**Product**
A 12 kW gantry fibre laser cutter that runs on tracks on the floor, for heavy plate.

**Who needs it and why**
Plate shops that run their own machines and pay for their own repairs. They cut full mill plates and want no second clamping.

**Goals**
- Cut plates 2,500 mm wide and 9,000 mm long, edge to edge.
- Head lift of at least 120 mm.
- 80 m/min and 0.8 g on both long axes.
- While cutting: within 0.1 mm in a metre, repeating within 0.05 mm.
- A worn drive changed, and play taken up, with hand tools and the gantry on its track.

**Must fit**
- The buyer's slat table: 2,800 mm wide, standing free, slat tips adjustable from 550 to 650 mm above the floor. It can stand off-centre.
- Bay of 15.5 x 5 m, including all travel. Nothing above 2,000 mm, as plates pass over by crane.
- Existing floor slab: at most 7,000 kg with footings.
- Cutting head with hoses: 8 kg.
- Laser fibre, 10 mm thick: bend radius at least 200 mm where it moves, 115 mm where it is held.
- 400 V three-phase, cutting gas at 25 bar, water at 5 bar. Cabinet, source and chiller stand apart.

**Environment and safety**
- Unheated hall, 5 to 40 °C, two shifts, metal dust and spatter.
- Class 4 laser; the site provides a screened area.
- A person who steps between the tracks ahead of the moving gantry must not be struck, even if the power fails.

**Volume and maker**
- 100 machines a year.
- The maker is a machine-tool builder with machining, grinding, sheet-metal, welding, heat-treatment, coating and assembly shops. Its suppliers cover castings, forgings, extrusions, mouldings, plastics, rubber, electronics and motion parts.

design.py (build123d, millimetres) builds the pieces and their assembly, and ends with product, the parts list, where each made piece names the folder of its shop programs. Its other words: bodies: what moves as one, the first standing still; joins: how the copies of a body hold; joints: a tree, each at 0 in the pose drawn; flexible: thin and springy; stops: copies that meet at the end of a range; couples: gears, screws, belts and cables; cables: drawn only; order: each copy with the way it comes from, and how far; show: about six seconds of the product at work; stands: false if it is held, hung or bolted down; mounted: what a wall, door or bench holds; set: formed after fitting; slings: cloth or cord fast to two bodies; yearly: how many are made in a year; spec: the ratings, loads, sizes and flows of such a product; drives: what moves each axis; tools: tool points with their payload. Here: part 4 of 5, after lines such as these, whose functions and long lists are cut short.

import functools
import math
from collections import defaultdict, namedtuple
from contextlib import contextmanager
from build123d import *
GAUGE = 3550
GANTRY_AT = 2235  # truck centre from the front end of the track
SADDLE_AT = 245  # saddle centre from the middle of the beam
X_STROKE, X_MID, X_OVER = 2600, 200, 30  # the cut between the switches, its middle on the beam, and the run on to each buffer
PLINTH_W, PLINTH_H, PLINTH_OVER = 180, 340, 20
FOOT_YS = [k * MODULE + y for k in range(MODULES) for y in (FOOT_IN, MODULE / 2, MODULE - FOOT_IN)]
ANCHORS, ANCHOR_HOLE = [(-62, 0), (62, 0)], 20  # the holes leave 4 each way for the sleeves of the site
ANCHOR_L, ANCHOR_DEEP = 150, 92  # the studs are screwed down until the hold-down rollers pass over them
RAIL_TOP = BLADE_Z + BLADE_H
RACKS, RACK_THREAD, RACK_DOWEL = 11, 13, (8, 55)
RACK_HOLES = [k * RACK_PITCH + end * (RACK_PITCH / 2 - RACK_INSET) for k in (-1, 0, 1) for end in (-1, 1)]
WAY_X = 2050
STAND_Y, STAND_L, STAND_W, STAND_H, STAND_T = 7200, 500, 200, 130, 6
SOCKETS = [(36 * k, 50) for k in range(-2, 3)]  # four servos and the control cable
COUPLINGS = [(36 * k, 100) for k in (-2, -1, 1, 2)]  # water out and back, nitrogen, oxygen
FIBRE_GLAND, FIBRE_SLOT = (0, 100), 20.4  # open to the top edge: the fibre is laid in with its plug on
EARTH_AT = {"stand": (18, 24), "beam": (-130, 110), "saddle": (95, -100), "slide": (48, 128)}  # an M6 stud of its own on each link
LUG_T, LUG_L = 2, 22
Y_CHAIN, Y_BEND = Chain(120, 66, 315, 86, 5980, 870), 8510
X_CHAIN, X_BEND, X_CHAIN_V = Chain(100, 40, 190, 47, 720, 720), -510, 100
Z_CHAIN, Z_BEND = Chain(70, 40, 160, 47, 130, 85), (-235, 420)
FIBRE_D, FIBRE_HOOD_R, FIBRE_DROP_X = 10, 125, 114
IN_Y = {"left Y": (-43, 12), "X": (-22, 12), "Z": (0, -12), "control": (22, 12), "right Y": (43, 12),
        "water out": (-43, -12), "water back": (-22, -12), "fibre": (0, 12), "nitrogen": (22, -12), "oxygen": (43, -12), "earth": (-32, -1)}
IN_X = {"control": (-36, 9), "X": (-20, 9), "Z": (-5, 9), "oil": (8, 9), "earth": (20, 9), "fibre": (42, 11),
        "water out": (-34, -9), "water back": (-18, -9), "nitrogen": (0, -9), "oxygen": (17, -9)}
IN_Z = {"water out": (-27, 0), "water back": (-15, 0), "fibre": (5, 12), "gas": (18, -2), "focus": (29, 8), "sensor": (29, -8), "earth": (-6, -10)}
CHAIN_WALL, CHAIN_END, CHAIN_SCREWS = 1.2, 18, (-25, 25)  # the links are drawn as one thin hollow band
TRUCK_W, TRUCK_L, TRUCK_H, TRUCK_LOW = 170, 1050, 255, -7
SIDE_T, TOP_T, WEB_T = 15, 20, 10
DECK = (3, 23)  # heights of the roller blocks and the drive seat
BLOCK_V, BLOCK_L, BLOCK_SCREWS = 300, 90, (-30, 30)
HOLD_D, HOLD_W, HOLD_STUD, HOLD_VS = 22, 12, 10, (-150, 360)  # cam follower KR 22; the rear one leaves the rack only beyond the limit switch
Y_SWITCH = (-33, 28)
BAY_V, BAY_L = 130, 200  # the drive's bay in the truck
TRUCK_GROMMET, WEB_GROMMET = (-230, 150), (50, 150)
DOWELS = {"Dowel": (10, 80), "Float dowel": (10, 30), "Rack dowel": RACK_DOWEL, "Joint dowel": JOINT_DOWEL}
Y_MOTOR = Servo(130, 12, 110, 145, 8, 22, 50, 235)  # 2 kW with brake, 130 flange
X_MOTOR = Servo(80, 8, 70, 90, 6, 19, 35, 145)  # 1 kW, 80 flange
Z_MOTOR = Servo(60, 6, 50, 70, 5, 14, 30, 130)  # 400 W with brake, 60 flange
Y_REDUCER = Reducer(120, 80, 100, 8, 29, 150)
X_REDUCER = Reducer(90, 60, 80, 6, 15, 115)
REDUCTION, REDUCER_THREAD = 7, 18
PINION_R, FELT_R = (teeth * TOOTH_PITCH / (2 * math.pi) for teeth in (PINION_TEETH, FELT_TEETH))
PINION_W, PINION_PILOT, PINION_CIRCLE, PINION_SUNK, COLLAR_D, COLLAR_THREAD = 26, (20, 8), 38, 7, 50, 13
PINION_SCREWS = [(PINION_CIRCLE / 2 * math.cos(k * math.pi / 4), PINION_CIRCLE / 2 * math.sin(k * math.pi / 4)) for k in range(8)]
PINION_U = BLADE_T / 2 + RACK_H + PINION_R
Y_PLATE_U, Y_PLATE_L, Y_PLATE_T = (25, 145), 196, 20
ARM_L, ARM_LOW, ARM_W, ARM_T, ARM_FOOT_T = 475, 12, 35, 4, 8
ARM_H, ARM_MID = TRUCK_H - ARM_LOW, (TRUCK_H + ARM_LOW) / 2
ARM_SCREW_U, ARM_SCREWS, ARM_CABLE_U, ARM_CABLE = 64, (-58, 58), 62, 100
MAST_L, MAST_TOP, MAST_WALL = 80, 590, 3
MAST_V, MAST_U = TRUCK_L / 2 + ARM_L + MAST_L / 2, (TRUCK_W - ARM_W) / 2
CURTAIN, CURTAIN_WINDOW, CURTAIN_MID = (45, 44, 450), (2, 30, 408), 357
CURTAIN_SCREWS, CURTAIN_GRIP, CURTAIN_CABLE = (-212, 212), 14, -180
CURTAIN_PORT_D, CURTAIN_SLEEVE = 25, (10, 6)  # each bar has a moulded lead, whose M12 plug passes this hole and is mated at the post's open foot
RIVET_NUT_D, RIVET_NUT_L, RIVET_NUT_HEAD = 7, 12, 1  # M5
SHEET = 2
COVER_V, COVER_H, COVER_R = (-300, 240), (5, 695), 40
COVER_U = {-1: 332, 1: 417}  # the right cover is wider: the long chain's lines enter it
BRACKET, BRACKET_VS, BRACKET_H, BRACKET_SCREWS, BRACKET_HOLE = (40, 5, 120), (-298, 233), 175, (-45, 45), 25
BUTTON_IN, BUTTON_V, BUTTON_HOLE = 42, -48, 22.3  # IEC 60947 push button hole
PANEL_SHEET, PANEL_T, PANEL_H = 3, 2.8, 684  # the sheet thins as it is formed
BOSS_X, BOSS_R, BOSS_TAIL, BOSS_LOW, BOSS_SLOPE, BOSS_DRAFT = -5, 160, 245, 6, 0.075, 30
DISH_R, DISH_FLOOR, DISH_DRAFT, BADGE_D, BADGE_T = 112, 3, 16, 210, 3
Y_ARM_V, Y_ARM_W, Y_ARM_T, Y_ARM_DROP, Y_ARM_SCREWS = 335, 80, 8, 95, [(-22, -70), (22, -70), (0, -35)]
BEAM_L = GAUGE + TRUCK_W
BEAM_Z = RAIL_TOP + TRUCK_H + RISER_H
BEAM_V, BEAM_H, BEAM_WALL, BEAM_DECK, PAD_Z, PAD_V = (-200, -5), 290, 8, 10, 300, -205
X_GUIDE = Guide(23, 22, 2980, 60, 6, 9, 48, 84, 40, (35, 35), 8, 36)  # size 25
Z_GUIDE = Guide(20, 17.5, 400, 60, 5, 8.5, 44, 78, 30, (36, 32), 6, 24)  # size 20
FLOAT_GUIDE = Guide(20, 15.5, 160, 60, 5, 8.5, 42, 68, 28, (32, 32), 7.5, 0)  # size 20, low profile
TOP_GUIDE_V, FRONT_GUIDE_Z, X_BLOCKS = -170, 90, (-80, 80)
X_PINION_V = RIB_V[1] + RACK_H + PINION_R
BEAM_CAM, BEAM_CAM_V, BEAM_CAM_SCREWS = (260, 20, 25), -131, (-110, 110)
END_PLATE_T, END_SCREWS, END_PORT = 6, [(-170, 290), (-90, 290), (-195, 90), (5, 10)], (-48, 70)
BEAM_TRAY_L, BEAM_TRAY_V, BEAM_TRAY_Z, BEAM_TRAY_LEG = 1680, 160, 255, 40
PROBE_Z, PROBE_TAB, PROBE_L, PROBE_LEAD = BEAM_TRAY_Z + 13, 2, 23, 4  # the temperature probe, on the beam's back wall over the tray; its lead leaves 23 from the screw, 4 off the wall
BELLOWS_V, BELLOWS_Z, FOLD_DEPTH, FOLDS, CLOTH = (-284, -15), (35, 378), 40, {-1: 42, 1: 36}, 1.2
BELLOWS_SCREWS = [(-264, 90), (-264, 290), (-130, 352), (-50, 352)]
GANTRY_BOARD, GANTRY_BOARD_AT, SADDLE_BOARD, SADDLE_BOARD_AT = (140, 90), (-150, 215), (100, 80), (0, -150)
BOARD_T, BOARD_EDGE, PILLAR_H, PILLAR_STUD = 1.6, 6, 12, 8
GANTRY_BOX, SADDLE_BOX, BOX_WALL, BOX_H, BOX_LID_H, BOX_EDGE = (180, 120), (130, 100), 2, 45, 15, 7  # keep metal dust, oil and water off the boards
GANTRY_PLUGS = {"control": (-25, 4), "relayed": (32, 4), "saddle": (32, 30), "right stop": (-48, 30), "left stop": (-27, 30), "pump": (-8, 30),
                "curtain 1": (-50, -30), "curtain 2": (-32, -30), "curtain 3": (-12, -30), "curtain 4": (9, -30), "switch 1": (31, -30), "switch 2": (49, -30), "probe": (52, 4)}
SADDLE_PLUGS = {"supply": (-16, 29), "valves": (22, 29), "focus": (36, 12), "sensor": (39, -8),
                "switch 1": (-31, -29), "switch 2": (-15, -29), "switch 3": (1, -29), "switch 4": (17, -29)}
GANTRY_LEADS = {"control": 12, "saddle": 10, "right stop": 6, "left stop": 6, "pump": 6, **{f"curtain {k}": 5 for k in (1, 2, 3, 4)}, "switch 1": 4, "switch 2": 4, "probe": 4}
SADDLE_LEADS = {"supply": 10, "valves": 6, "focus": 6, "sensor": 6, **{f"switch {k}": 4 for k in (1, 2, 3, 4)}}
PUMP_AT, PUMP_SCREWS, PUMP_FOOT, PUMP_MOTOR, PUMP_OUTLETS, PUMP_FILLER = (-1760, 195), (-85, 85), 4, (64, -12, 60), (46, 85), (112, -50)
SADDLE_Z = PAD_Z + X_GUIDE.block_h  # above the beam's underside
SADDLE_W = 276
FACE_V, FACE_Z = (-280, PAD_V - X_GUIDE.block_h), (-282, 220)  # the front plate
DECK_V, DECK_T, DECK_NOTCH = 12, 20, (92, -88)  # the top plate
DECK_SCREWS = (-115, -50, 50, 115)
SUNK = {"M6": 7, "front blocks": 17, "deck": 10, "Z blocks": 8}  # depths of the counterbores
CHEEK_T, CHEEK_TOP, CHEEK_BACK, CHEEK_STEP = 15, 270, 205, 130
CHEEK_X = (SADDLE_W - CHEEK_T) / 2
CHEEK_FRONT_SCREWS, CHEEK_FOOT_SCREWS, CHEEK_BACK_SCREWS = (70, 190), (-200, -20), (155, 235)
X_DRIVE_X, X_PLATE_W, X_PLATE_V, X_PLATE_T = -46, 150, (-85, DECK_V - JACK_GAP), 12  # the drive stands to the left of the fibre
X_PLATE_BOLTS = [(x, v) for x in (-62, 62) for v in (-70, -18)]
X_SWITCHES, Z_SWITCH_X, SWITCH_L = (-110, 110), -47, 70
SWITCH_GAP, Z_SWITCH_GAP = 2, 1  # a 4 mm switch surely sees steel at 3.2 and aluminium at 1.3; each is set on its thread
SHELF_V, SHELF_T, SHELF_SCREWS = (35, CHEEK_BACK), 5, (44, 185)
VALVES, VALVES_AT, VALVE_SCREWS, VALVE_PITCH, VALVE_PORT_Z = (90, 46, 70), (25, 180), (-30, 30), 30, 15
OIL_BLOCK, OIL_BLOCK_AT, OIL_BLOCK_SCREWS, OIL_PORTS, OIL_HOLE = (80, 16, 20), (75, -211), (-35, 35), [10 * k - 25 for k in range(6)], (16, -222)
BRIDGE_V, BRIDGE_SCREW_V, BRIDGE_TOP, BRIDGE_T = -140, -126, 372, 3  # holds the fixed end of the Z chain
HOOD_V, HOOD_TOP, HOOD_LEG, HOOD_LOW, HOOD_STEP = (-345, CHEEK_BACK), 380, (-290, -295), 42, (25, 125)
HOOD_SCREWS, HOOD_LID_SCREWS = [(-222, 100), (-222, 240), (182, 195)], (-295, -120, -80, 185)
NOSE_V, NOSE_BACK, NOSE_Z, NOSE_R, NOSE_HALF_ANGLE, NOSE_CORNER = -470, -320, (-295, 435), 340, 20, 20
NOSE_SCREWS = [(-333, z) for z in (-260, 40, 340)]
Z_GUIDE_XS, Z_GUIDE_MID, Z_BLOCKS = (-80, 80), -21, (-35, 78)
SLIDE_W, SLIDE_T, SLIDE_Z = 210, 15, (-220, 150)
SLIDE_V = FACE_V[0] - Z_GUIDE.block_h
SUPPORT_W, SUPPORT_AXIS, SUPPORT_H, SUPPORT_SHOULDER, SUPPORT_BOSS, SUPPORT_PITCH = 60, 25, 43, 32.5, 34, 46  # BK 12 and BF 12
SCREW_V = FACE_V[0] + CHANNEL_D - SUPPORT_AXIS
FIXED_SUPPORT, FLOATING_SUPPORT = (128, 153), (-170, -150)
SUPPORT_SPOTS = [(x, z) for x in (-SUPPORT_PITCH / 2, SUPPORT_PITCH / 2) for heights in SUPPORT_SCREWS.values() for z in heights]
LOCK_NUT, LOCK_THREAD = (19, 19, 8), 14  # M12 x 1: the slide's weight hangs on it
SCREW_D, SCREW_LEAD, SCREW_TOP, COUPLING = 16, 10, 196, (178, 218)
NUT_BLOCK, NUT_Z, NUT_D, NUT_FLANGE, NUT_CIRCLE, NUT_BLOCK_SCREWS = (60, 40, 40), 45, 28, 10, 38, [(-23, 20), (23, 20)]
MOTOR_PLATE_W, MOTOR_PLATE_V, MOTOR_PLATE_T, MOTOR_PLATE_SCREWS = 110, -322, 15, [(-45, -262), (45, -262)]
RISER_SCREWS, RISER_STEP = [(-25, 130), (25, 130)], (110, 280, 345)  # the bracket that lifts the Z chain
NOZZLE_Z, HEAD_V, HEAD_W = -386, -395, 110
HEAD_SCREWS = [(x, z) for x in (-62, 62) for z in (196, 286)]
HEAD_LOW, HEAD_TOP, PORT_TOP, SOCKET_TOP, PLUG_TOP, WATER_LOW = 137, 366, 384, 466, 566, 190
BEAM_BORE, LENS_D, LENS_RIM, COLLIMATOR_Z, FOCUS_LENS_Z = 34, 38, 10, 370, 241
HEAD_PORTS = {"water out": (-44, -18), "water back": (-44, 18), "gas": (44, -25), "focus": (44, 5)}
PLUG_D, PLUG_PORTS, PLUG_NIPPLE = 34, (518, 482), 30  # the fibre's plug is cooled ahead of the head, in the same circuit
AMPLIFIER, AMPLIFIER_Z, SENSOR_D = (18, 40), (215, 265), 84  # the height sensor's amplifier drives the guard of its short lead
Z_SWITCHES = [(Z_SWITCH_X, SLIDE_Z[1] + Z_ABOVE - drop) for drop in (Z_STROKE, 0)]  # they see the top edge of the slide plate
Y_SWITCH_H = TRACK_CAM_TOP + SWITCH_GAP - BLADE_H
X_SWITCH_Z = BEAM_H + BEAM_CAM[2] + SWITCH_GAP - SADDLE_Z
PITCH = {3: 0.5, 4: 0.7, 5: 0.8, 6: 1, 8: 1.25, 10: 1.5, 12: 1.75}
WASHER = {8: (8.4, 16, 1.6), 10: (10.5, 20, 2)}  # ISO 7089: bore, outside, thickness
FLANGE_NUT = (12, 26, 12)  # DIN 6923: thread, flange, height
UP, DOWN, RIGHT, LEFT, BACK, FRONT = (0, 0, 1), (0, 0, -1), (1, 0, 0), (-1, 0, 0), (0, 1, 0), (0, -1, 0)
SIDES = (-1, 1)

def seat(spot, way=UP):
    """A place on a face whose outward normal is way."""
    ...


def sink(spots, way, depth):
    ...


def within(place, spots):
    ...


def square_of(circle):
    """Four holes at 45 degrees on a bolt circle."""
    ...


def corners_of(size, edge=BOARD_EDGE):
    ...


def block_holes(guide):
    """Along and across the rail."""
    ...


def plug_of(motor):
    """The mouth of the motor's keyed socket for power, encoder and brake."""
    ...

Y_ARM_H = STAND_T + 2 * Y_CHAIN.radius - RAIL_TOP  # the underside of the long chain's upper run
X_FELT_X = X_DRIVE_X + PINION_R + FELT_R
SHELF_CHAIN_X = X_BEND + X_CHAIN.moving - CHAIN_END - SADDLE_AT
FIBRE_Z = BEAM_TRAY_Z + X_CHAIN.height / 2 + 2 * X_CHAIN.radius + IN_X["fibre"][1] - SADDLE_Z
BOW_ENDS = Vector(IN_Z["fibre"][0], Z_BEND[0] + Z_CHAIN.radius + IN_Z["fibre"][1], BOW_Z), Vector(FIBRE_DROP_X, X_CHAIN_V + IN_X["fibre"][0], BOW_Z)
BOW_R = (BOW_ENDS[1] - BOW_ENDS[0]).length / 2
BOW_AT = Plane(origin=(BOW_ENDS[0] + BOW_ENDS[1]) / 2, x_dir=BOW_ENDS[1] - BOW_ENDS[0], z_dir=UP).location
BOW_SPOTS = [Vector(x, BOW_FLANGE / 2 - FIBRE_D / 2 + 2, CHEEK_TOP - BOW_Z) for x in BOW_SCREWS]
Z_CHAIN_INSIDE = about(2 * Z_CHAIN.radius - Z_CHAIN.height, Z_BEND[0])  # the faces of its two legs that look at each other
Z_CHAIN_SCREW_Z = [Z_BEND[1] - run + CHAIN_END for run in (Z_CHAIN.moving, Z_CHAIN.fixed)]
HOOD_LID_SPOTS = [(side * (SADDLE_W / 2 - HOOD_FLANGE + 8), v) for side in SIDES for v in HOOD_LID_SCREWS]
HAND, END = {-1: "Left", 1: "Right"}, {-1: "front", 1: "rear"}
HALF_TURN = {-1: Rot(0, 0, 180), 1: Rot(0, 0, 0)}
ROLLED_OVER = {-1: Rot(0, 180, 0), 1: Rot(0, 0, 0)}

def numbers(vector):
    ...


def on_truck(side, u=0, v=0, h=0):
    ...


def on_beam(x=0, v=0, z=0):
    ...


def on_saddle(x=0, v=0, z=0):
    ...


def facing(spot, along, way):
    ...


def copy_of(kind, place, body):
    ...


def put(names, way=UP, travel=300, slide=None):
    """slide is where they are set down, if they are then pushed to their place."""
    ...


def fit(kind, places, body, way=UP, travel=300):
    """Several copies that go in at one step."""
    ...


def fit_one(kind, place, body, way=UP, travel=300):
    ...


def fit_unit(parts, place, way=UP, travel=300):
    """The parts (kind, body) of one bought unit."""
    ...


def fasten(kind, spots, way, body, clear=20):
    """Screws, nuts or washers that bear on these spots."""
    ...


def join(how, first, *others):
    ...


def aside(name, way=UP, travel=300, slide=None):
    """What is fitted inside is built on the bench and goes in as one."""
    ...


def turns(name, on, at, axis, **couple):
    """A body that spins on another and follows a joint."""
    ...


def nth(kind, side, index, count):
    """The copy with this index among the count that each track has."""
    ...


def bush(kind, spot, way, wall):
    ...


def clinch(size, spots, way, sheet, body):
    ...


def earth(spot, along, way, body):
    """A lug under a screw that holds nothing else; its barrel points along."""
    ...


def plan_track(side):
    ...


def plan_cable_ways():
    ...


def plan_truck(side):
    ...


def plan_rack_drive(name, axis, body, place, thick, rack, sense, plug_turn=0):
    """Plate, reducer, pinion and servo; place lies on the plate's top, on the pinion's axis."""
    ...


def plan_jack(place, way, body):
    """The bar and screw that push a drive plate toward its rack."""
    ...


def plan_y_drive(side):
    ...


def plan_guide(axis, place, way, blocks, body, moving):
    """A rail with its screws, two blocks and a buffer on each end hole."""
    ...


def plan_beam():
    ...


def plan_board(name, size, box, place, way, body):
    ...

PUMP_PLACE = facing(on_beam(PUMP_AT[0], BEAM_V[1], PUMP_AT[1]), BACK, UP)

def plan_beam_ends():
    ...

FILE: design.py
def plan_saddle():
    at, home = on_saddle, Pos(on_saddle())
    with aside("saddle", UP, 400):
        fit_one("Saddle top", home, "saddle")
        fit("Saddle cheek", [Pos(at(side * CHEEK_X)) for side in SIDES], "saddle")
        fasten("Cap screw M6x30", [at(side * CHEEK_X, v) for side in SIDES for v in CHEEK_FOOT_SCREWS], DOWN, "saddle")
        with aside("X drive", BACK, 350):
            plan_rack_drive("X", "X", "saddle", Pos(at(X_DRIVE_X, X_PINION_V)), X_PLATE_T, f"Rack-{2 * RACKS + 2}", -1, plug_turn=-90)
        bolts = [at(X_DRIVE_X + x, v, DECK_T) for x, v in X_PLATE_BOLTS]
        fasten("Washer M8", bolts, UP, "saddle")
        fasten("Cap screw M8x30", sink(bolts, UP, -WASHER[8][2]), UP, "saddle")
        plan_jack(facing(at(X_DRIVE_X, DECK_V), LEFT, BACK), BACK, "saddle")
        fit("Limit switch", [Pos(at(x, BEAM_CAM_V, X_SWITCH_Z)) for x in X_SWITCHES], "saddle", UP, 320)
        fasten("Thin nut M12", [at(x, BEAM_CAM_V, DECK_T) for x in X_SWITCHES], UP, "saddle")
    fasten("Cap screw M6x20", [at(x + a, TOP_GUIDE_V + b, DECK_T - SUNK["M6"]) for x in X_BLOCKS for a, b in block_holes(X_GUIDE)], UP, "saddle")
    earth(at(*EARTH_AT["saddle"], DECK_T), BACK, UP, "saddle")
    plan_board("Saddle", SADDLE_BOARD, SADDLE_BOX, Pos(at(*SADDLE_BOARD_AT, DECK_T)), UP, "saddle")
    fit_one("Oil distributor", Pos(at(*OIL_BLOCK_AT, DECK_T)), "saddle")
    fasten("Cap screw M5x30", [at(OIL_BLOCK_AT[0] + x, OIL_BLOCK_AT[1], DECK_T + OIL_BLOCK[2]) for x in OIL_BLOCK_SCREWS], UP, "saddle")
    with aside("saddle front", FRONT, 200):
        fit_one("Saddle front", home, "saddle")
        fit("Limit switch", [seat(at(x, SLIDE_V + Z_SWITCH_GAP, z), BACK) for x, z in Z_SWITCHES], "saddle", BACK, 100)
        fasten("Thin nut M12", [at(x, FACE_V[1], z) for x, z in Z_SWITCHES], BACK, "saddle")
    fasten("Cap screw M6x25", [at(x + a, FACE_V[0] + SUNK["front blocks"], FRONT_GUIDE_Z - SADDLE_Z + b) for x in X_BLOCKS for a, b in block_holes(X_GUIDE)], FRONT, "saddle")
    fasten("Cap screw M8x40", [at(x, FACE_V[0] + SUNK["deck"], DECK_T / 2) for x in DECK_SCREWS], FRONT, "saddle")
    fasten("Cap screw M6x40", [at(side * CHEEK_X, FACE_V[0] + SUNK["M6"], z) for side in SIDES for z in CHEEK_FRONT_SCREWS], FRONT, "saddle")
    with aside("shelf", UP, 250):
        fit_one("Shelf", Pos(at(z=CHEEK_TOP)), "saddle")
        fit_one("Gas valves", Pos(at(*VALVES_AT, CHEEK_TOP + SHELF_T)), "saddle")
        fasten("Button screw M5x12", [at(VALVES_AT[0] + x, VALVES_AT[1], CHEEK_TOP) for x in VALVE_SCREWS], DOWN, "saddle")
        fit_one("Chain pad", Pos(at(SHELF_CHAIN_X, X_CHAIN_V, CHEEK_TOP + SHELF_T)), "saddle")
        fasten("Button screw M5x12", [at(SHELF_CHAIN_X, X_CHAIN_V + v, CHEEK_TOP) for v in CHAIN_SCREWS], DOWN, "saddle")
        fit_one("Fibre bow", home * BOW_AT, "saddle", DOWN, 60)
        spots = within(home * BOW_AT, BOW_SPOTS)
        fasten("Button screw M5x16", sink(spots, DOWN, SHELF_T), UP, "saddle")
        fasten("Nut M5", sink(spots, UP, SHEET), DOWN, "saddle")
    fasten("Button screw M5x12", [at(side * CHEEK_X, v, CHEEK_TOP + SHELF_T) for side in SIDES for v in SHELF_SCREWS], UP, "saddle")
    with aside("chain bridge", UP, 150):
        bridge = fit_one("Chain bridge", Pos(at(z=CHEEK_TOP)), "saddle")
        clinch(5, [at(x, Z_CHAIN_INSIDE[1] - BRIDGE_T, Z_CHAIN_SCREW_Z[1]) for x in CHAIN_SCREWS], FRONT, bridge, "saddle")
    fasten("Button screw M5x10", [at(side * CHEEK_X, BRIDGE_SCREW_V, CHEEK_TOP + BRIDGE_T) for side in SIDES], UP, "saddle")


def plan_slide():
    at, axis, front = on_saddle, Pos(on_saddle(0, SCREW_V)), SLIDE_V - SLIDE_T
    for x in Z_GUIDE_XS:
        plan_guide("Z", facing(at(x, FACE_V[0], Z_GUIDE_MID), UP, FRONT), FRONT, [z - Z_GUIDE_MID for z in Z_BLOCKS], "saddle", "slide")
    with aside("ball screw", FRONT, 100):
        screw, nut = copy_of("Ball screw", axis, "Z screw"), copy_of("Ball nut", axis * Pos(0, 0, NUT_Z), "slide")
        put([screw, nut])
        fit_one("Nut block", axis * Pos(0, 0, NUT_Z), "slide", DOWN, 260)
        fasten("Cap screw M5x20", within(axis, [(x, y, NUT_Z + NUT_FLANGE) for x, y in square_of(NUT_CIRCLE)]), UP, "slide")
        fit_one("Fixed support", axis, "saddle", UP, 100)
        fit_one("Lock nut", axis * Pos(0, 0, FIXED_SUPPORT[1] + 0.03), "Z screw", UP, 60)
        fit_one("Floating support", axis, "saddle", DOWN, 60)
        coupling = fit_one("Coupling", axis * Pos(0, 0, COUPLING[0]), "Z screw", UP, 60)
    fasten("Cap screw M6x45", within(axis, [(x, SUPPORT_AXIS - SUPPORT_SHOULDER, z) for x, z in SUPPORT_SPOTS]), FRONT, "saddle")
    seat_z = FACE_Z[1] + MOTOR_PLATE_T
    fit_one("Z motor plate", axis * Pos(0, 0, FACE_Z[1]), "saddle", UP, 200)
    fasten("Cap screw M6x25", [at(x, v, seat_z) for x, v in MOTOR_PLATE_SCREWS], UP, "saddle")
    join("clamp", coupling, screw, fit_unit((("Z motor", "saddle"), ("Z rotor", "Z screw")), axis * Pos(0, 0, seat_z), UP, 200)[1])
    fasten("Cap screw M5x16", within(axis, [(x, y, seat_z + Z_MOTOR.plate) for x, y in square_of(Z_MOTOR.circle)]), UP, "saddle")
    turns("Z screw", "saddle", axis.position, UP, drive="Z", ratio=-360 / SCREW_LEAD, between=[screw, nut], unit=True)
    fit_one("Slide plate", Pos(at(0, SLIDE_V)), "slide", FRONT, 100)
    fasten("Cap screw M5x12", [at(x + b, front + SUNK["Z blocks"], z + a) for x in Z_GUIDE_XS for z in Z_BLOCKS for a, b in block_holes(Z_GUIDE)], FRONT, "slide")
    fasten("Cap screw M6x20", [at(x, front + SUNK["M6"], z) for x, z in NUT_BLOCK_SCREWS], FRONT, "slide")
    earth(at(EARTH_AT["slide"][0], front, EARTH_AT["slide"][1]), UP, FRONT, "slide")
    with aside("chain lifter", FRONT, 100):
        lifter = fit_one("Chain lifter", Pos(at(0, front)), "slide")
        clinch(5, [at(x, Z_CHAIN_INSIDE[0] + BRIDGE_T, Z_CHAIN_SCREW_Z[0]) for x in CHAIN_SCREWS], BACK, lifter, "slide")
    fasten("Button screw M5x12", [at(x, front - BRIDGE_T, z) for x, z in RISER_SCREWS], FRONT, "slide")
    tip = Pos(at(0, HEAD_V, NOZZLE_Z))
    head = [copy_of(kind, tip, "slide") for kind in ("Cutting head", "Window drawer", "Protective window", "Ceramic ring", "Lock ring", "Nozzle", "Fibre plug", "Sensor amplifier")]
    optics = [copy_of("Lens", tip * Pos(0, 0, COLLIMATOR_Z), "slide"), copy_of("Lens carrier", tip, "focus"), copy_of("Lens", tip * Pos(0, 0, FOCUS_LENS_Z), "focus")]
    put(head + optics, FRONT, 200)
    fasten("Cap screw M6x25", within(tip, [(x, HEAD_W / 2, z) for x, z in HEAD_SCREWS]), FRONT, "slide")

def plan_bellows():
    for side in SIDES:
        start = -BEAM_L / 2 if side < 0 else SADDLE_AT + SADDLE_W / 2
        fit_one(f"{HAND[side]} bellows", Pos(on_beam(start)), "gantry", UP, 400)
        fasten("Button screw M5x8", [on_beam(side * (BEAM_L / 2 - CLOTH), v, z) for v, z in BELLOWS_SCREWS], (-side, 0, 0), "gantry")
        fasten("Button screw M5x10", [on_beam(SADDLE_AT + side * (SADDLE_W / 2 + CLOTH), v, z) for v, z in BELLOWS_SCREWS], (side, 0, 0), "saddle")


Y_CHAIN_AT = Pos(WAY_X, Y_BEND, STAND_T + Y_CHAIN.height / 2 + Y_CHAIN.radius) * Rot(0, 0, -90)
X_CHAIN_AT = Pos(on_beam(X_BEND, X_CHAIN_V, BEAM_TRAY_Z + X_CHAIN.height / 2 + X_CHAIN.radius))
Z_CHAIN_AT = facing(on_saddle(0, *Z_BEND), DOWN, FRONT)


def chain_screws(place, chain, end, way):
    """Where the screws bear inside a chain's moving (1) or fixed (-1) end; way is that of their heads along the chain's own z."""
    run = chain.moving if end > 0 else chain.fixed
    return within(place, [(run - CHAIN_END, y, end * chain.radius - way * (chain.height / 2 - CHAIN_WALL)) for y in CHAIN_SCREWS])


def plan_hood():
    at = on_saddle
    for side in SIDES:
        out = (side, 0, 0)
        with aside(f"{HAND[side]} hood side", out, 100):
            panel = fit_one(f"{HAND[side]} hood side", Pos(at(side * SADDLE_W / 2)), "saddle")
            clinch(4, [at(x, v, HOOD_TOP - 2 * SHEET) for x, v in HOOD_LID_SPOTS if x * side > 0], DOWN, panel, "saddle")
        fasten("Button screw M5x10", [at(side * (SADDLE_W / 2 + SHEET), v, z) for v, z in HOOD_SCREWS], out, "saddle")
    fit_one("X chain", X_CHAIN_AT, "saddle", LEFT, 200)
    fasten("Button screw M5x10", chain_screws(X_CHAIN_AT, X_CHAIN, 1, 1), UP, "saddle")
    fixed = chain_screws(X_CHAIN_AT, X_CHAIN, -1, 1)
    fasten("Button screw M5x10", fixed, UP, "gantry")
    fasten("Nut M5", sink(fixed, UP, CHAIN_WALL + SHEET), DOWN, "gantry")
    fit_one("Z chain", Z_CHAIN_AT, "saddle", UP, 200)
    fasten("Button screw M5x6", chain_screws(Z_CHAIN_AT, Z_CHAIN, 1, 1), FRONT, "slide")
    fasten("Button screw M5x6", chain_screws(Z_CHAIN_AT, Z_CHAIN, -1, -1), BACK, "saddle")
    for kind, way in (("Front hood lid", RIGHT), ("Rear hood lid", BACK)):
        fit_one(kind, Pos(at(z=HOOD_TOP - SHEET)), "saddle", way, 320)
    fasten("Button screw M4x6", [at(x, v, HOOD_TOP) for x, v in HOOD_LID_SPOTS], UP, "saddle")
    fit_one("Hood back", Pos(at(0, HOOD_V[1])), "saddle", BACK, 100)
    fasten("Button screw M5x10", [at(side * CHEEK_X, HOOD_V[1] + SHEET, z) for side in SIDES for z in CHEEK_BACK_SCREWS], BACK, "saddle")
    with aside("nose", FRONT, 250):
        centre = Pos(at(0, NOSE_V + NOSE_R))
        nose = fit_one("Nose cover", centre, "saddle")
        for side in SIDES:
            clinch(4, [at(side * (SADDLE_W / 2 - SHEET), v, z) for v, z in NOSE_SCREWS], (-side, 0, 0), nose, "saddle")
        join("glue", nose, fit_one("Nose shell", centre, "saddle", (-1, -1, 0), 100))
    for side in SIDES:
        fasten("Button screw M4x6", [at(side * (SADDLE_W / 2 + SHEET), v, z) for v, z in NOSE_SCREWS], (side, 0, 0), "saddle")


def plan_cover(side):
    at, out = functools.partial(on_truck, side), (side, 0, 0)
    fit("Cover bracket", [Pos(at(TRUCK_W / 2, v, BRACKET_H)) * ROLLED_OVER[side] for v in BRACKET_VS], "gantry", out, 100)
    fasten("Button screw M6x16", [at(TRUCK_W / 2 + BRACKET[1], v + BRACKET_HOLE, BRACKET_H + h) for v in BRACKET_VS for h in BRACKET_SCREWS], out, "gantry")
    with aside(f"{HAND[side]} cover", UP, 750):
        wall = fit_one(f"{HAND[side]} cover", Pos(at()), "gantry")
        join("weld", wall, fit_one(f"{HAND[side]} lid", Pos(at()), "gantry", UP, 500))
        face = facing(at(COVER_U[side], sum(COVER_V) / 2, sum(COVER_H) / 2), BACK, out)
        panel = fit_one("Side panel", face, "gantry", out, 100)
        join("glue", panel, wall, fit_one("Badge disc", face * Pos(BOSS_X, 0, DISH_FLOOR + PANEL_T), "gantry", out, 100))  # elastic: ABS grows more than steel
        button = Pos(at(COVER_U[side] - BUTTON_IN, BUTTON_V, COVER_H[1]))
        fit_one("Stop collar", button, "gantry", UP, 40)
        fit_one("Stop button", button, "gantry", UP, 40)
        fit_one("Stop contacts", button * Pos(0, 0, -SHEET), "gantry", DOWN, 700)
    for end, v in zip(SIDES, COVER_V):
        fasten("Button screw M5x10", [at(TRUCK_W / 2 + BRACKET_HOLE, v, BRACKET_H + h) for h in BRACKET_SCREWS], (0, end, 0), "gantry")


def plan_curtain(side, end):
    at, inward = functools.partial(on_truck, side), (-side, 0, 0)
    mast = Pos(at(MAST_U, end * MAST_V)) * HALF_TURN[side]
    with aside(f"{HAND[side]} {END[end]} curtain arm", (0, end, 0), 100):
        root = facing(at(0, end * TRUCK_L / 2, ARM_MID), (side, 0, 0), (0, 0, side * end))
        arm = fit_one("Curtain arm", root, "gantry")
        join("weld", arm, fit_one("Arm foot", root, "gantry", (0, -end, 0), 50))
        post = fit_one("Curtain post" if side == end else "Mirrored curtain post", mast, "gantry", (0, end, 0), 100)
        join("weld", post, arm, fit_one("Post cap", mast * Pos(0, 0, MAST_TOP - SHEET), "gantry", UP, 50))
    fasten("Button screw M8x16", [at(ARM_SCREW_U, end * (TRUCK_L / 2 + ARM_FOOT_T), ARM_MID + h) for h in ARM_SCREWS], (0, end, 0), "gantry")
    bush("Arm bush", at(ARM_CABLE_U, end * (TRUCK_L / 2 + ARM_FOOT_T), ARM_MID - ARM_CABLE), (0, end, 0), nth("Truck end", side, end > 0, 2))
    bush("Post bush", at(ARM_CABLE_U, end * (MAST_V - MAST_L / 2), ARM_MID - ARM_CABLE), (0, -end, 0), post)
    for nut in fasten("Rivet nut", within(mast, [(-ARM_W / 2, 0, CURTAIN_MID + h) for h in CURTAIN_SCREWS]), inward, "gantry"):
        join("stake", nut, post)
    bar = mast * Pos(-ARM_W / 2 - RIVET_NUT_HEAD, 0, CURTAIN_MID)
    fit_unit((("Light curtain", "gantry"), ("Curtain window", "gantry")), bar, inward, 100)
    fasten("Cap screw M5x25", within(bar, [(-CURTAIN_GRIP, 0, h) for h in CURTAIN_SCREWS]), inward, "gantry", clear=200)


def plan_long_chain():
    fit_one("Y chain arm", Pos(on_truck(1, TRUCK_W / 2, Y_ARM_V, Y_ARM_H)), "gantry", UP, 200)
    fasten("Cap screw M8x20", [on_truck(1, TRUCK_W / 2 + Y_ARM_T, Y_ARM_V + v, Y_ARM_H + h) for v, h in Y_ARM_SCREWS], RIGHT, "gantry")
    fit_one("Y chain", Y_CHAIN_AT, "gantry", UP, 800)
    for end, body, screw in ((1, "gantry", "Button screw M5x8"), (-1, "frame", "Button screw M5x6")):
        fasten(screw, chain_screws(Y_CHAIN_AT, Y_CHAIN, end, 1), UP, body)


def plan_machine():
    for side in SIDES:
        plan_track(side)
    plan_cable_ways()
    for side in SIDES:
        plan_truck(side)
        plan_y_drive(side)
    for stage in (plan_beam, plan_beam_ends, plan_saddle, plan_slide, plan_bellows, plan_hood):
        stage()
    for side in SIDES:
        plan_cover(side)
        for end in SIDES:
            plan_curtain(side, end)
    plan_long_chain()


plan_machine()


# ================================================================ lines; a waypoint is (body, place, heading)
CABLES = []
AT_STAND = dict(zip(IN_Y, [*SOCKETS, *COUPLINGS[:2], FIBRE_GLAND, *COUPLINGS[2:], (EARTH_AT["stand"][0] + LUG_L, EARTH_AT["stand"][1])]))
TRAY_H_ON_TRUCK = BEAM_Z - RAIL_TOP + BEAM_TRAY_Z + X_CHAIN.height / 2
PLUG_HEIGHTS = (BOX_WALL + PILLAR_H + 10, BOX_H + BOX_LID_H + 8)  # of a lead at its plug, and over its box


def line(d, finish, *waypoints):
    CABLES.append({"d": d, "finish": finish, "through": [[body, numbers(spot), numbers(Vector(way).normalized())] for body, spot, way in waypoints]})


def through_chain(place, chain, lane, bodies):
    """From the fixed to the moving end; lane is across the chain and out of its loop."""
    across, radius = lane[0], chain.radius + lane[1]
    stations = [((chain.fixed, across, -radius), LEFT), *[((-radius * math.sin(a), across, -radius * math.cos(a)), (-math.cos(a), 0, math.sin(a))) for a in (k * math.pi / 4 for k in range(5))],
                ((chain.moving, across, radius), RIGHT)]
    owners = [bodies[0], *[bodies[1]] * 5, bodies[2]]
    return [(body, within(place, [spot])[0], within(place, [way])[0] - place.position) for body, (spot, way) in zip(owners, stations)]


def bend(body, start, heading, toward, radius, degrees):
    """A true arc from start."""
    heading, toward = Vector(heading), Vector(toward).normalized()
    angles = [math.radians(angle) for angle in range(0, degrees + 1, 30)]
    return [(body, start + (heading * math.sin(a) + toward * (1 - math.cos(a))) * radius, heading * math.cos(a) + toward * math.sin(a)) for a in angles]


def backward(waypoints):
    return [(body, spot, -Vector(way)) for body, spot, way in waypoints[::-1]]


def on_gantry(side, *stations):
    """Waypoints (u, v, h, heading) on a truck; a heading along x is outward."""
    return [("gantry", on_truck(side, u, v, h), (side * way[0], *way[1:])) for u, v, h, way in stations]


def in_hood(*stations, body="saddle"):
    return [(body, on_saddle(x, v, z), way) for x, v, z, way in stations]


def through_long_chain(name):
    x, z = AT_STAND[name]
    return [("frame", (WAY_X + x, STAND_Y + 10, z), BACK), *through_chain(Y_CHAIN_AT, Y_CHAIN, IN_Y[name], ("frame", "gantry", "gantry"))]


def from_stand(name):
    u, h = WAY_X - GAUGE / 2 + IN_Y[name][0], Y_ARM_H + Y_CHAIN.height / 2 + IN_Y[name][1]
    return [*through_long_chain(name), *on_gantry(1, (u, COVER_V[1] - 10, h, FRONT))]


def through_x_chain(name):
    return through_chain(X_CHAIN_AT, X_CHAIN, IN_X[name], ("gantry", "saddle", "saddle"))


def along_tray(name):
    """From the right cover along the beam and through the X chain."""
    return [*on_gantry(1, (100, X_CHAIN_V + IN_X[name][0], TRAY_H_ON_TRUCK - IN_X[name][1], LEFT)), *through_x_chain(name)]


def to_hood(name):
    rise = on_gantry(1, (WAY_X - GAUGE / 2 + IN_Y[name][0], X_CHAIN_V + IN_X[name][0], 390 + 2 * IN_Y[name][1], UP))
    return [*from_stand(name), *rise, *along_tray(name)]


def over_arch(name):
    return through_chain(Z_CHAIN_AT, Z_CHAIN, IN_Z[name], ("saddle", "saddle", "slide"))


def off_shelf(name):
    """Forward from the shelf and up into the Z chain."""
    return [*in_hood((IN_Z[name][0], -30, CHEEK_TOP + 14, FRONT)), *over_arch(name)]


def from_deck(name):
    """Straight up into the Z chain."""
    return [*in_hood((IN_Z[name][0], Z_BEND[0] + Z_CHAIN.radius + IN_Z[name][1], CHEEK_TOP + 20, UP)), *over_arch(name)]


def on_head(*stations):
    return in_hood(*[(x, HEAD_V + y, NOZZLE_Z + z, way) for x, y, z, way in stations], body="slide")


def through_beam(v, z):
    """From the right cover to the left one inside the beam."""
    return [("gantry", on_beam(side * (BEAM_L / 2 + 10), END_PORT[0] + v, END_PORT[1] + z), LEFT) for side in (1, -1)]


def gantry_plug(name):
    v, z = GANTRY_PLUGS[name]
    return [("gantry", on_beam(BEAM_L / 2 + END_PLATE_T + height, GANTRY_BOARD_AT[0] + v, GANTRY_BOARD_AT[1] + z), RIGHT) for height in PLUG_HEIGHTS]


def saddle_plug(name):
    x, v = SADDLE_PLUGS[name]
    return in_hood(*[(SADDLE_BOARD_AT[0] + x, SADDLE_BOARD_AT[1] + v, DECK_T + height, UP) for height in PLUG_HEIGHTS])


def on_pump(*stations):
    return [("gantry", within(PUMP_PLACE, [(x, y, z)])[0], within(PUMP_PLACE, [way])[0] - PUMP_PLACE.position) for x, y, z, way in stations]


def into_truck(end, lane):
    """Stations from a cover into its truck, by the side port or by the rear bulkhead."""
    if end < 0:
        return [(140, TRUCK_GROMMET[0] + lane, TRUCK_GROMMET[1] + 60, DOWN), (70, TRUCK_GROMMET[0] + lane, TRUCK_GROMMET[1], LEFT)]
    edge = BAY_V + BAY_L / 2
    return [(200, 20 + 2 * lane, 200, BACK), (150, edge - 18, WEB_GROMMET[1] + lane, LEFT), (75, edge - 18, WEB_GROMMET[1] + lane, LEFT), (WEB_GROMMET[0], edge + WEB_T, WEB_GROMMET[1] + lane, BACK)]


def lay_servo_cables():
    plug_u, plug_h = PINION_U + plug_of(Y_MOTOR)[0] - 8, DECK[0] + Y_REDUCER.length + plug_of(Y_MOTOR)[2]
    line(14, "orange rubber", *from_stand("right Y"), *on_gantry(1, (230, BAY_V, plug_h, LEFT), (plug_u, BAY_V, plug_h, LEFT)))
    line(14, "orange rubber", *from_stand("left Y"), *on_gantry(1, (232, 40, 330, FRONT)), *through_beam(12, 0), *on_gantry(-1, (250, 50, 320, BACK), (plug_u, BAY_V, plug_h, LEFT)))
    x_plug, z_plug = plug_of(X_MOTOR), plug_of(Z_MOTOR)
    x_height, x_mouth = X_REDUCER.length + x_plug[2], X_PINION_V - x_plug[0]
    line(12, "orange rubber", *to_hood("X"), *in_hood((70, 15, 320, (0.4, -1, -0.2)), (88, -65, 258, (0, -0.8, -1)), (70, -140, 215, (-0.6, -1, -0.1)), (8, -170, x_height, LEFT),
                                                     (X_DRIVE_X, x_mouth - 10, x_height, BACK), (X_DRIVE_X, x_mouth + 8, x_height, BACK)))
    z_height = FACE_Z[1] + MOTOR_PLATE_T + z_plug[2]
    line(10, "orange rubber", *to_hood("Z"), *in_hood((105, 0, 325, FRONT), (105, SCREW_V + 50, z_height, FRONT), (z_plug[0] - 8, SCREW_V, z_height, LEFT)))


def lay_fibre():
    """In the right cover it turns up at a radius of 153 and onto the beam's tray at 199."""
    feed, v = through_long_chain("fibre"), BOW_ENDS[1].Y
    in_cover = bend("gantry", feed[-1][1], FRONT, UP, feed[-1][1].Y - GANTRY_AT - v, 90)[1:]
    in_cover += bend("gantry", in_cover[-1][1], UP, LEFT, RAIL_TOP + TRAY_H_ON_TRUCK - IN_X["fibre"][1] - in_cover[-1][1].Z, 90)[1:]
    on_bow = [*bend("saddle", on_saddle(FIBRE_DROP_X - FIBRE_HOOD_R, v, FIBRE_Z), RIGHT, DOWN, FIBRE_HOOD_R, 90),
              *bend("saddle", on_saddle(*BOW_ENDS[1]), DOWN, BOW_ENDS[0] - BOW_ENDS[1], BOW_R, 180)[1:]]
    line(FIBRE_D, "yellow rubber", *feed, *in_cover, *through_x_chain("fibre"), *on_bow, *over_arch("fibre"), *on_head((0, 0, PLUG_TOP, DOWN)))


def lay_head_lines():
    port = lambda name: on_head((*HEAD_PORTS[name], PORT_TOP + 30, DOWN), (*HEAD_PORTS[name], PORT_TOP, DOWN))
    valve = lambda k: in_hood(*[(VALVES_AT[0] + VALVE_PITCH * k, VALVES_AT[1] - VALVES[1] / 2 + v, CHEEK_TOP + SHELF_T + VALVE_PORT_Z, BACK) for v in (0, 8)])
    sweep = lambda name: in_hood((IN_Z[name][0] + 24, IN_X[name][0] + 66, CHEEK_TOP + 34, FRONT))
    inlet, outlet = PLUG_PORTS
    line(8, "blue plastic", *to_hood("water out"), *sweep("water out"), *off_shelf("water out"), *on_head((-64, 0, inlet + 34, DOWN), (-PLUG_NIPPLE, 0, inlet, RIGHT)))
    line(8, "blue plastic", *on_head((-PLUG_NIPPLE, 0, outlet, LEFT), (-64, -4, outlet - 34, DOWN)), *port("water out")[1:])
    line(8, "blue plastic", *to_hood("water back"), *sweep("water back"), *off_shelf("water back"), *on_head((-32, 22, PLUG_TOP, DOWN)), *port("water back"))
    for k, name in ((1, "nitrogen"), (0, "oxygen")):
        line(10, "black plastic", *to_hood(name), *in_hood((VALVES_AT[0] + VALVE_PITCH * k - 46, X_CHAIN_V + IN_X[name][0], CHEEK_TOP + 36, RIGHT)), *valve(k))
    line(10, "black plastic", *backward(valve(-1)), *in_hood((0, 90, CHEEK_TOP + 14, FRONT)), *off_shelf("gas"), *port("gas"))
    line(6, "grey rubber", *saddle_plug("focus"), *in_hood((42, -70, 220, UP)), *from_deck("focus"), *on_head((50, -28, PLUG_TOP - 30, DOWN)), *port("focus"))
    amplifier = HEAD_W / 2 + AMPLIFIER[0] / 2
    line(6, "grey rubber", *saddle_plug("sensor"), *in_hood((54, -84, 220, UP)), *from_deck("sensor"), *on_head((amplifier, 10, PORT_TOP + 60, DOWN), (amplifier, 0, AMPLIFIER_Z[1], DOWN)))
    line(4, "black rubber", *on_head((amplifier, 0, AMPLIFIER_Z[0], DOWN), (amplifier, 0, HEAD_LOW + 10, DOWN), (amplifier - 17, 0, HEAD_LOW - 7, LEFT), (SENSOR_D / 2, 0, HEAD_LOW - 7, LEFT)))


def lay_signal_cables():
    line(GANTRY_LEADS["control"], "grey rubber", *from_stand("control"), *on_gantry(1, (297, -60, 400, (0, -1, 1))), *backward(gantry_plug("control")))
    line(GANTRY_LEADS["saddle"], "grey rubber", *gantry_plug("saddle"), *on_gantry(1, (205, -60, 555, BACK), (180, 20, 560, (-0.5, 1, 0))), *along_tray("control"),
         *in_hood((45, 10, 324, (0.5, -1, -0.1)), (66, -55, 262, (0, -0.4, -1)), (64, -100, 190, (-0.4, -0.7, -1)), (20, -125, 150, (-1, 0, -0.4))), *backward(saddle_plug("supply")))
    for side in SIDES:
        name = f"{HAND[side].lower()} stop"
        across = [*on_gantry(1, (225, -140, 455, DOWN), (160, -52, 381, LEFT)), *through_beam(-4, 16)] if side < 0 else []
        rise = on_gantry(side, (COVER_U[side] - BUTTON_IN, BUTTON_V, 610, UP), (COVER_U[side] - BUTTON_IN, BUTTON_V, COVER_H[1] - SHEET - 48, UP))
        line(GANTRY_LEADS[name], "yellow rubber", *gantry_plug(name), *across, *rise)
    x, y, z = PUMP_MOTOR
    line(GANTRY_LEADS["pump"], "grey rubber", *gantry_plug("pump"), *on_gantry(1, (245, -95, 440, DOWN), (160, -52, 349, LEFT)), *through_beam(-4, -16),
         *on_gantry(-1, (140, -52, 349, RIGHT), (215, 20, 470, UP)), *on_pump((x + 70, y + 90, z + 50, FRONT), (x + 70, y + 35, z + 50, FRONT), (x + 35, y, z + 50, LEFT)))
    for k, (side, end) in enumerate((side, end) for side in SIDES for end in SIDES):
        name, low, way = f"curtain {k + 1}", ARM_MID - ARM_CABLE, (0, end, 0)
        lane = on_gantry(1, (190, GANTRY_BOARD_AT[0] + GANTRY_PLUGS[name][0], 440, DOWN))
        if side < 0:
            lane += [*on_gantry(1, (140, -64, 365 + 6 * end, LEFT)), *through_beam(-16, 6 * end), *on_gantry(-1, (165, -64 + 20 * end, 300, DOWN))]
        route = [*into_truck(end, -4), (58, end * 350, 45, way), (ARM_CABLE_U, end * 420, low, way), (ARM_CABLE_U, end * (MAST_V - MAST_L / 2), low, way),
                 (MAST_U + 8, end * MAST_V, 80, UP), (MAST_U + 8, end * MAST_V, CURTAIN_MID + CURTAIN_CABLE - 22, UP),
                 (MAST_U - ARM_W / 2 - RIVET_NUT_HEAD + CURTAIN_SLEEVE[1], end * MAST_V, CURTAIN_MID + CURTAIN_CABLE, LEFT)]
        line(GANTRY_LEADS[name], "grey rubber", *gantry_plug(name), *lane, *on_gantry(side, *route))  # the M12 plug in the post is not drawn
    for end in SIDES:
        name, top = f"switch {1 + (end > 0)}", (Y_SWITCH[0], end * (BLOCK_V + Y_SWITCH[1]), Y_SWITCH_H + SWITCH_L, DOWN)
        line(GANTRY_LEADS[name], "grey rubber", *gantry_plug(name), *on_gantry(1, (180, GANTRY_BOARD_AT[0] + GANTRY_PLUGS[name][0], 450, DOWN), *into_truck(end, 4), top))
    in_tray = ((1600, 10, BEAM_TRAY_Z + 4), (X_MID + 100, 10, BEAM_TRAY_Z + 4), (X_MID + PROBE_L, BEAM_V[1] + PROBE_LEAD, PROBE_Z))  # between the wall and the X chain
    line(GANTRY_LEADS["probe"], "grey rubber", *gantry_plug("probe"), *on_gantry(1, (185, -60, 520, BACK), (105, 36, 556, LEFT)), *[("gantry", on_beam(*spot), LEFT) for spot in in_tray])
    for k, x in enumerate(X_SWITCHES):
        name = f"switch {k + 1}"
        line(SADDLE_LEADS[name], "grey rubber", *saddle_plug(name), *in_hood((0.55 * x, -170, 125 + 10 * k, (x, 35, 0)), (x, BEAM_CAM_V, 80, DOWN), (x, BEAM_CAM_V, X_SWITCH_Z + SWITCH_L, DOWN)))
    (x, low), (_, high), tail = *Z_SWITCHES, SLIDE_V + Z_SWITCH_GAP + SWITCH_L
    line(SADDLE_LEADS["switch 3"], "grey rubber", *saddle_plug("switch 3"), *in_hood((-22, -202, 112, (-1, -0.8, 0)), (x, -215, low + 30, DOWN), (x, tail, low, FRONT)))
    line(SADDLE_LEADS["switch 4"], "grey rubber", *saddle_plug("switch 4"), *in_hood((-15, -195, high - 5, (-1, -0.4, 0.3)), (x, tail, high, FRONT)))
    line(SADDLE_LEADS["valves"], "grey rubber", *saddle_plug("valves"),
         *in_hood((50, -95, 130, (1, 1, 0.6)), (112, -20, 230, UP), (112, 40, 340, (0, 1, 0.5)), (108, 145, 340, BACK), (VALVES_AT[0] + VALVE_PITCH + 13, VALVES_AT[1], 335, LEFT)))


def lay_oil_lines():
    pin_u, pin_h = PINION_U + PINION_R + FELT_R + 9, DECK[0] - Y_PLATE_T - 5
    to_pin = [(215, BAY_V, 60, DOWN), (185, BAY_V, pin_h, LEFT), (pin_u, BAY_V, pin_h, LEFT)]
    from_pump = lambda k: on_pump((PUMP_MOTOR[0] + 16 * (k - 1), *PUMP_OUTLETS, UP), (PUMP_MOTOR[0] + 16 * (k - 1), PUMP_OUTLETS[0] + 50, PUMP_OUTLETS[1] + 35, BACK))
    line(4, "clear", *from_pump(2), *on_gantry(-1, (260, 90, 400, DOWN), *to_pin))
    line(4, "clear", *from_pump(1), *on_gantry(-1, (165, 10, 450, DOWN)), *backward(through_beam(10, -18)), *on_gantry(1, (160, -20, 300, DOWN), (225, 80, 140, DOWN), *to_pin))
    # the third outlet feeds the saddle's distributor, and that the four X blocks and the felt pinion
    port = lambda k: in_hood(*[(OIL_BLOCK_AT[0] + OIL_PORTS[k], OIL_BLOCK_AT[1], DECK_T + OIL_BLOCK[2] + z, UP) for z in (-6, 6)])
    line(4, "clear", *from_pump(0), *on_gantry(-1, (140, 0, 450, DOWN)), *backward(through_beam(10, 18)), *on_gantry(1, (170, 60, 480, UP)), *along_tray("oil"),
         *in_hood((85, 40, 308, (0.4, -1, -0.3)), (104, -45, 235, (0, -0.5, -1)), (102, -170, 120, (0, -1, -0.8))), *backward(port(5)))
    line(4, "clear", *port(4), *in_hood((85, -170, 70, BACK), (74, -85, 62, (-0.3, 1, 0)), (30, -45, 52, (-1, 0.3, -0.2)), (X_FELT_X, X_PINION_V, DECK_T + 4, DOWN), (X_FELT_X, X_PINION_V, 0, DOWN)))
    inner, nipple = X_BLOCKS[1] - X_GUIDE.block_l / 2, X_GUIDE.block_h - 9
    for k, (side, front) in enumerate((side, front) for side in SIDES[::-1] for front in (False, True)):
        x, v, way = 3 * side, OIL_HOLE[1] + (-3 if front else 3), (side, 0, 0)
        if front:
            run = [(x, PAD_V - nipple, -215, DOWN), (side * inner, PAD_V - nipple, FRONT_GUIDE_Z - SADDLE_Z, way)]
        else:
            run = [(x, v + 17, -14, BACK), (side * inner, TOP_GUIDE_V, nipple - X_GUIDE.block_h, way)]
        line(4, "clear", *port(k), *in_hood((28 + 4 * k, v + 4, 68 + 7 * k, LEFT), (x, v, DECK_T + 18, DOWN), (x, v, 2, DOWN), *run))


def lay_earth_wires():
    (v, z), (x, deck_v), (slide_x, slide_z), green = EARTH_AT["beam"], EARTH_AT["saddle"], EARTH_AT["slide"], "#58a030 plastic"
    beam_lug = lambda way: [("gantry", on_beam(BEAM_L / 2 + END_PLATE_T + 4, v + LUG_L, z), way)]
    saddle_lug = lambda way: in_hood((x, deck_v + LUG_L, DECK_T + 4, way))
    line(7, green, *from_stand("earth"), *on_gantry(1, (200, -30, 405, (-1, -1, 0))), *beam_lug(FRONT))
    line(6, green, *beam_lug(BACK), *on_gantry(1, (125, -40, 440, (0.3, 1, 1)), (150, 70, 520, BACK)), *along_tray("earth"),
         *in_hood((55, 65, 345, (1, -1, 0)), (x - 18, 10, 290, DOWN), (x, -45, 60, DOWN)), *saddle_lug(FRONT))
    line(4, green, *saddle_lug(BACK), *in_hood((x - 8, -55, 50, UP), (20, -88, 190, (-0.6, 0, 1)), (3, -86, 255, (-0.15, 0, 1))), *from_deck("earth"),
         *in_hood((10, -378, 235, (0.6, 0.6, -1)), (slide_x, SLIDE_V - SLIDE_T - 4, slide_z + LUG_L, DOWN), body="slide"))


for lay in (lay_servo_cables, lay_fibre, lay_head_lines, lay_signal_cables, lay_oil_lines, lay_earth_wires):
    lay()


# ================================================================ parts list
S235, S355, SHEET_STEEL, C45, ALLOY = "mild steel S235", "structural steel S355", "steel DC01", "steel C45", "alloy steel 42CrMo4"
PLATE, EXTRUDED, ALUMINIUM_SHEET = "aluminium 6061-T6", "aluminium 6063-T6", "aluminium 5052-H32"
WHITE, DARK, BLACKENED, ZINC, ALUMINIUM = "#eeeeee paint", "#303032 paint", "blackened steel", "zinc steel", "aluminium"
MADE = {
    (S355, DARK): ("Rail base", "End stop"),
    (C45, DARK): ("Rail blade",),
    (S235, DARK): ("Foot plate", "Track cam"),
    ("cast steel", BLACKENED): ("Rail clip",),
    (S235, "#b8b8b8 paint"): ("Post foot", "Post column", "Post gusset", "Post head", "Connector stand"),
    ("galvanised steel DX51D", ZINC): ("Trough", "Trough ramp", "Floor tray", "Beam tray", "Pinion guard"),
    (S235, WHITE): ("Truck top", "Inner plate", "Front outer plate", "Rear outer plate", "Bulkhead", "Drive seat", "Truck end", "Riser", "Inner cap", "Outer cap",
                    "Curtain arm", "Arm foot", "Curtain post", "Mirrored curtain post", "Y chain arm", "Cover bracket"),
    (SHEET_STEEL, WHITE): ("Port cap", "Post cap", "Left cover", "Right cover", "Left lid", "Right lid"),
    (SHEET_STEEL, DARK): ("Hatch",),
    (S235, BLACKENED): ("Roller block", "Roller hanger", "Y drive plate", "Jack bar", "Beam cam", "Side spacer", "Middle spacer", "Float plate", "Scraper bar"),
    (S235, ZINC): ("Beam end plate", "Chain bridge", "Chain lifter"),
    (ALLOY, "steel"): ("Wheel", "Axle"),
    (EXTRUDED, "#1c1c1c paint"): ("Beam",),
    (EXTRUDED, WHITE): ("Bellows strip",),
    (PLATE, ALUMINIUM): ("Saddle top", "Saddle front", "Saddle cheek", "X drive plate", "Shelf", "Chain pad", "Z motor plate", "Nut block", "Slide plate"),
    (ALUMINIUM_SHEET, WHITE): ("Left hood side", "Right hood side", "Front hood lid", "Rear hood lid", "Hood back", "Nose cover"),
    (ALUMINIUM_SHEET, ALUMINIUM): ("Fibre bow",),
    (ALUMINIUM_SHEET, "#c9cacc paint"): ("Nose shell",),
    ("ABS", "#eeeeee plastic"): ("Side panel",),
    ("acrylic", "#38383a plastic"): ("Badge disc",),
    ("FR4", "green"): ("Gantry board", "Saddle board"),
}
STANDARDS = {"Cap screw": "ISO4762", "Button screw": "ISO7380", "Countersunk screw": "ISO10642", "Hexagon bolt": "ISO4017", "Nut": "ISO4032", "Washer": "ISO7089", "Clinch nut": "CLINCH"}
OTHER_STANDARDS = {"Thin nut M16": "ISO4035 M16x1.5", "Thin nut M12": "ISO4035 M12x1", "Thin nut M10": "ISO4035 M10x1", "Anchor stud": f"ROD M12x{ANCHOR_L}",
                   **{kind: f"ISO2338 {d}x{length}" for kind, (d, length) in DOWELS.items()},
                   "Bearing inner ring": "BEARING 6205", "Bearing outer ring": "BEARING 6205"}


def threads(size, spots, way, length, male=False, pitch=None):
    """Threads of a bought part that start at these spots and run against way."""
    return [{"male": male, "d": size, "pitch": pitch or PITCH[size], "from": numbers(spot), "to": numbers(end)} for spot, end in zip(spots, sink(spots, way, length))]


def unit(name, **parts):
    """The parts of one bought unit: material, finish, grams and threads of each."""
    return {kind.replace("_", " "): {"bought": name, **dict(zip(("material", "finish", "grams", "threads"), part))} for kind, part in parts.items()}


def in_head(x, y, z):
    return numbers(on_saddle(x, HEAD_V + y, NOZZLE_Z + z))


def reducer_threads(gear, motor):
    return threads(gear.screw, [(x, y, 0) for x, y in square_of(gear.circle)], DOWN, REDUCER_THREAD) + threads(motor.screw, [(x, y, gear.length) for x, y in square_of(motor.circle)], UP, REDUCER_THREAD)


def flange_threads(gear):
    return threads(6, [(x, y, -gear.collar) for x, y in PINION_SCREWS], DOWN, COLLAR_THREAD)


def box_threads(size):
    return threads(4, [(x, y, BOX_H) for x, y in corners_of(size, BOX_EDGE)], UP, 12)


def block_threads(guide):
    return threads(guide.screw, [(x, y, guide.block_h) for x, y in block_holes(guide)], UP, guide.thread)


ORIGIN, STEEL, BRASS, PLASTIC, BLACK = [(0, 0, 0)], "steel", "brass C360", "black plastic", "#1e1e1e paint"
BOUGHT = {
    **unit("concrete plinth with cast-in M12 sleeves", Plinth=("concrete", "clear", 1750000, threads(12, [(x, foot + y, PLINTH_H) for foot in FOOT_YS for x, y in ANCHORS], UP, ANCHOR_DEEP + 5))),
    **unit("helical rack and flange pinion set, module 2, hardened and ground", Rack=(C45, STEEL, 4200, threads(8, [(0, y, 0) for y in RACK_HOLES], LEFT, RACK_THREAD)), Pinion=(C45, STEEL, 520)),
    **unit("flange nut DIN 6923 M12", Flange_nut=("bolt steel 23MnB4", BLACKENED, 20, threads(FLANGE_NUT[0], [(0, 0, FLANGE_NUT[2])], UP, FLANGE_NUT[2]))),
    **unit("felt oiling pinion on a hollow pin", Felt_pinion=("felt", "#d8d0b8 felt", 12), Y_felt_pin=(C45, STEEL, 45, threads(8, [(0, 0, 10)], UP, 10, True)),
           X_felt_pin=(C45, STEEL, 35, threads(8, [(0, 0, 10)], UP, 10, True))),
    **unit("AC servo motor 400 V 2 kW 9.55 N m, 3000 rpm at most, 130 flange, absolute encoder, 24 V spring-applied brake 15 N m", Y_motor=(PLATE, BLACK, 8200), Y_rotor=(C45, STEEL, 3100)),
    **unit("AC servo motor 400 V 1 kW 3.18 N m, 80 flange, absolute encoder", X_motor=(PLATE, BLACK, 2300), X_rotor=(C45, STEEL, 800)),
    **unit("AC servo motor 400 V 400 W 1.27 N m, 60 flange, absolute encoder, 24 V brake", Z_motor=(PLATE, BLACK, 1400), Z_rotor=(C45, STEEL, 400)),
    **unit("planetary reducer 7:1, size 120, with input clamp collar and output flange", Y_reducer=(PLATE, ALUMINIUM, 5800, reducer_threads(Y_REDUCER, Y_MOTOR)), Y_reducer_output=(ALLOY, STEEL, 1400, flange_threads(Y_REDUCER)),
           Y_reducer_input=(ALLOY, STEEL, 400)),
    **unit("planetary reducer 7:1, size 90, with input clamp collar and output flange", X_reducer=(PLATE, ALUMINIUM, 2500, reducer_threads(X_REDUCER, X_MOTOR)), X_reducer_output=(ALLOY, STEEL, 850, flange_threads(X_REDUCER)),
           X_reducer_input=(ALLOY, STEEL, 300)),
    **unit("cam follower KRE 35, sealed, eccentric collar", Roller_stud=("bearing steel 100Cr6", STEEL, 100, threads(16, [(0, 0, 32)], UP, 15, True, 1.5)), Roller_ring=("bearing steel 100Cr6", STEEL, 80)),

    **unit("cam follower KR 22, sealed", Hold_down_stud=("bearing steel 100Cr6", STEEL, 27, threads(HOLD_STUD, [(0, 0, 23)], UP, 12, True, 1)), Hold_down_ring=("bearing steel 100Cr6", STEEL, 19)),
    **unit("inductive limit switch M12x1, 24 V 10 mA, 4 mm", Limit_switch=(BRASS, "nickel", 30, threads(12, [(0, 0, SWITCH_L)], UP, SWITCH_L - 3, True, 1))),
    **unit("cellular polyurethane buffer 50x40x40, bonded to a steel back plate", Truck_buffer=("TPU", "black rubber", 100)),
    **unit("profile rail guide size 25, sealed ball blocks", X_rail=("bearing steel 100Cr6", STEEL, 9550), X_block=("bearing steel 100Cr6", STEEL, 510, block_threads(X_GUIDE))),
    **unit("profile rail guide size 20, low profile, sealed ball blocks, greased for life", Float_rail=("bearing steel 100Cr6", STEEL, 330),
           Float_block=("bearing steel 100Cr6", STEEL, 240, block_threads(FLOAT_GUIDE))),
    **unit("profile rail guide size 20, sealed ball blocks with built-in oil reservoirs", Z_rail=("bearing steel 100Cr6", STEEL, 880), Z_block=("bearing steel 100Cr6", STEEL, 300, block_threads(Z_GUIDE))),
    **unit("rail end buffer size 25", X_buffer=("TPU", PLASTIC, 35)),
    **unit("rail end buffer size 20", Z_buffer=("TPU", PLASTIC, 15)),
    **unit("ball screw 16x10 with flanged nut and oil reservoir", Ball_screw=(C45, STEEL, 500, threads(12, [(0, 0, FIXED_SUPPORT[1] + LOCK_THREAD)], UP, LOCK_THREAD, True, 1)), Ball_nut=("bearing steel 100Cr6", STEEL, 230)),
    **unit("fixed support BK 12, paired angular contact bearings", Fixed_support=(C45, BLACKENED, 410)),
    **unit("lock nut M12x1 with brass-tipped set screw", Lock_nut=(C45, BLACKENED, 15, threads(12, [(0, 0, LOCK_NUT[2])], UP, LOCK_NUT[2], False, 1))),
    **unit("floating support BF 12, ball bearing", Floating_support=(C45, BLACKENED, 300)),
    **unit("clamp coupling 10 to 14", Coupling=(PLATE, ALUMINIUM, 75)),
    **unit("autofocus cutting head 12 kW with 24 V 1 A focus servo, height sensor and its guarded amplifier", Cutting_head=(PLATE, ALUMINIUM, 5300), Lens_carrier=(PLATE, ALUMINIUM, 220), Lens=("glass", "clear", 28),
           Window_drawer=(PLATE, ALUMINIUM, 250), Protective_window=("glass", "clear", 17), Ceramic_ring=("ceramic", "white plastic", 22), Lock_ring=("stainless steel 304", STEEL, 35),
           Nozzle=("copper", "copper", 35), Fibre_plug=("stainless steel 304", STEEL, 450), Sensor_amplifier=(PLATE, ALUMINIUM, 80)),
    **unit("gas valve block: nitrogen, oxygen and proportional valve, 24 V 8 W each", Gas_valves=(PLATE, ALUMINIUM, 900, threads(5, [(x, 0, 0) for x in VALVE_SCREWS], DOWN, 8))),
    **unit("oil pump 24 V 28 W, 2 litre tank, metering valves", Oil_pump=("PC", "#d8c890 plastic", 2600)),
    **unit("oil distributor, five metered outlets for 4 mm tube", Oil_distributor=(PLATE, ALUMINIUM, 90)),
    **unit("surface temperature probe Pt1000 with M5 tab and four-wire lead", Beam_probe=(PLATE, ALUMINIUM, 6)),
    **unit("enclosure IP65 180x120x60", Gantry_box=("PC", "#c8cacc plastic", 160, box_threads(GANTRY_BOX))),
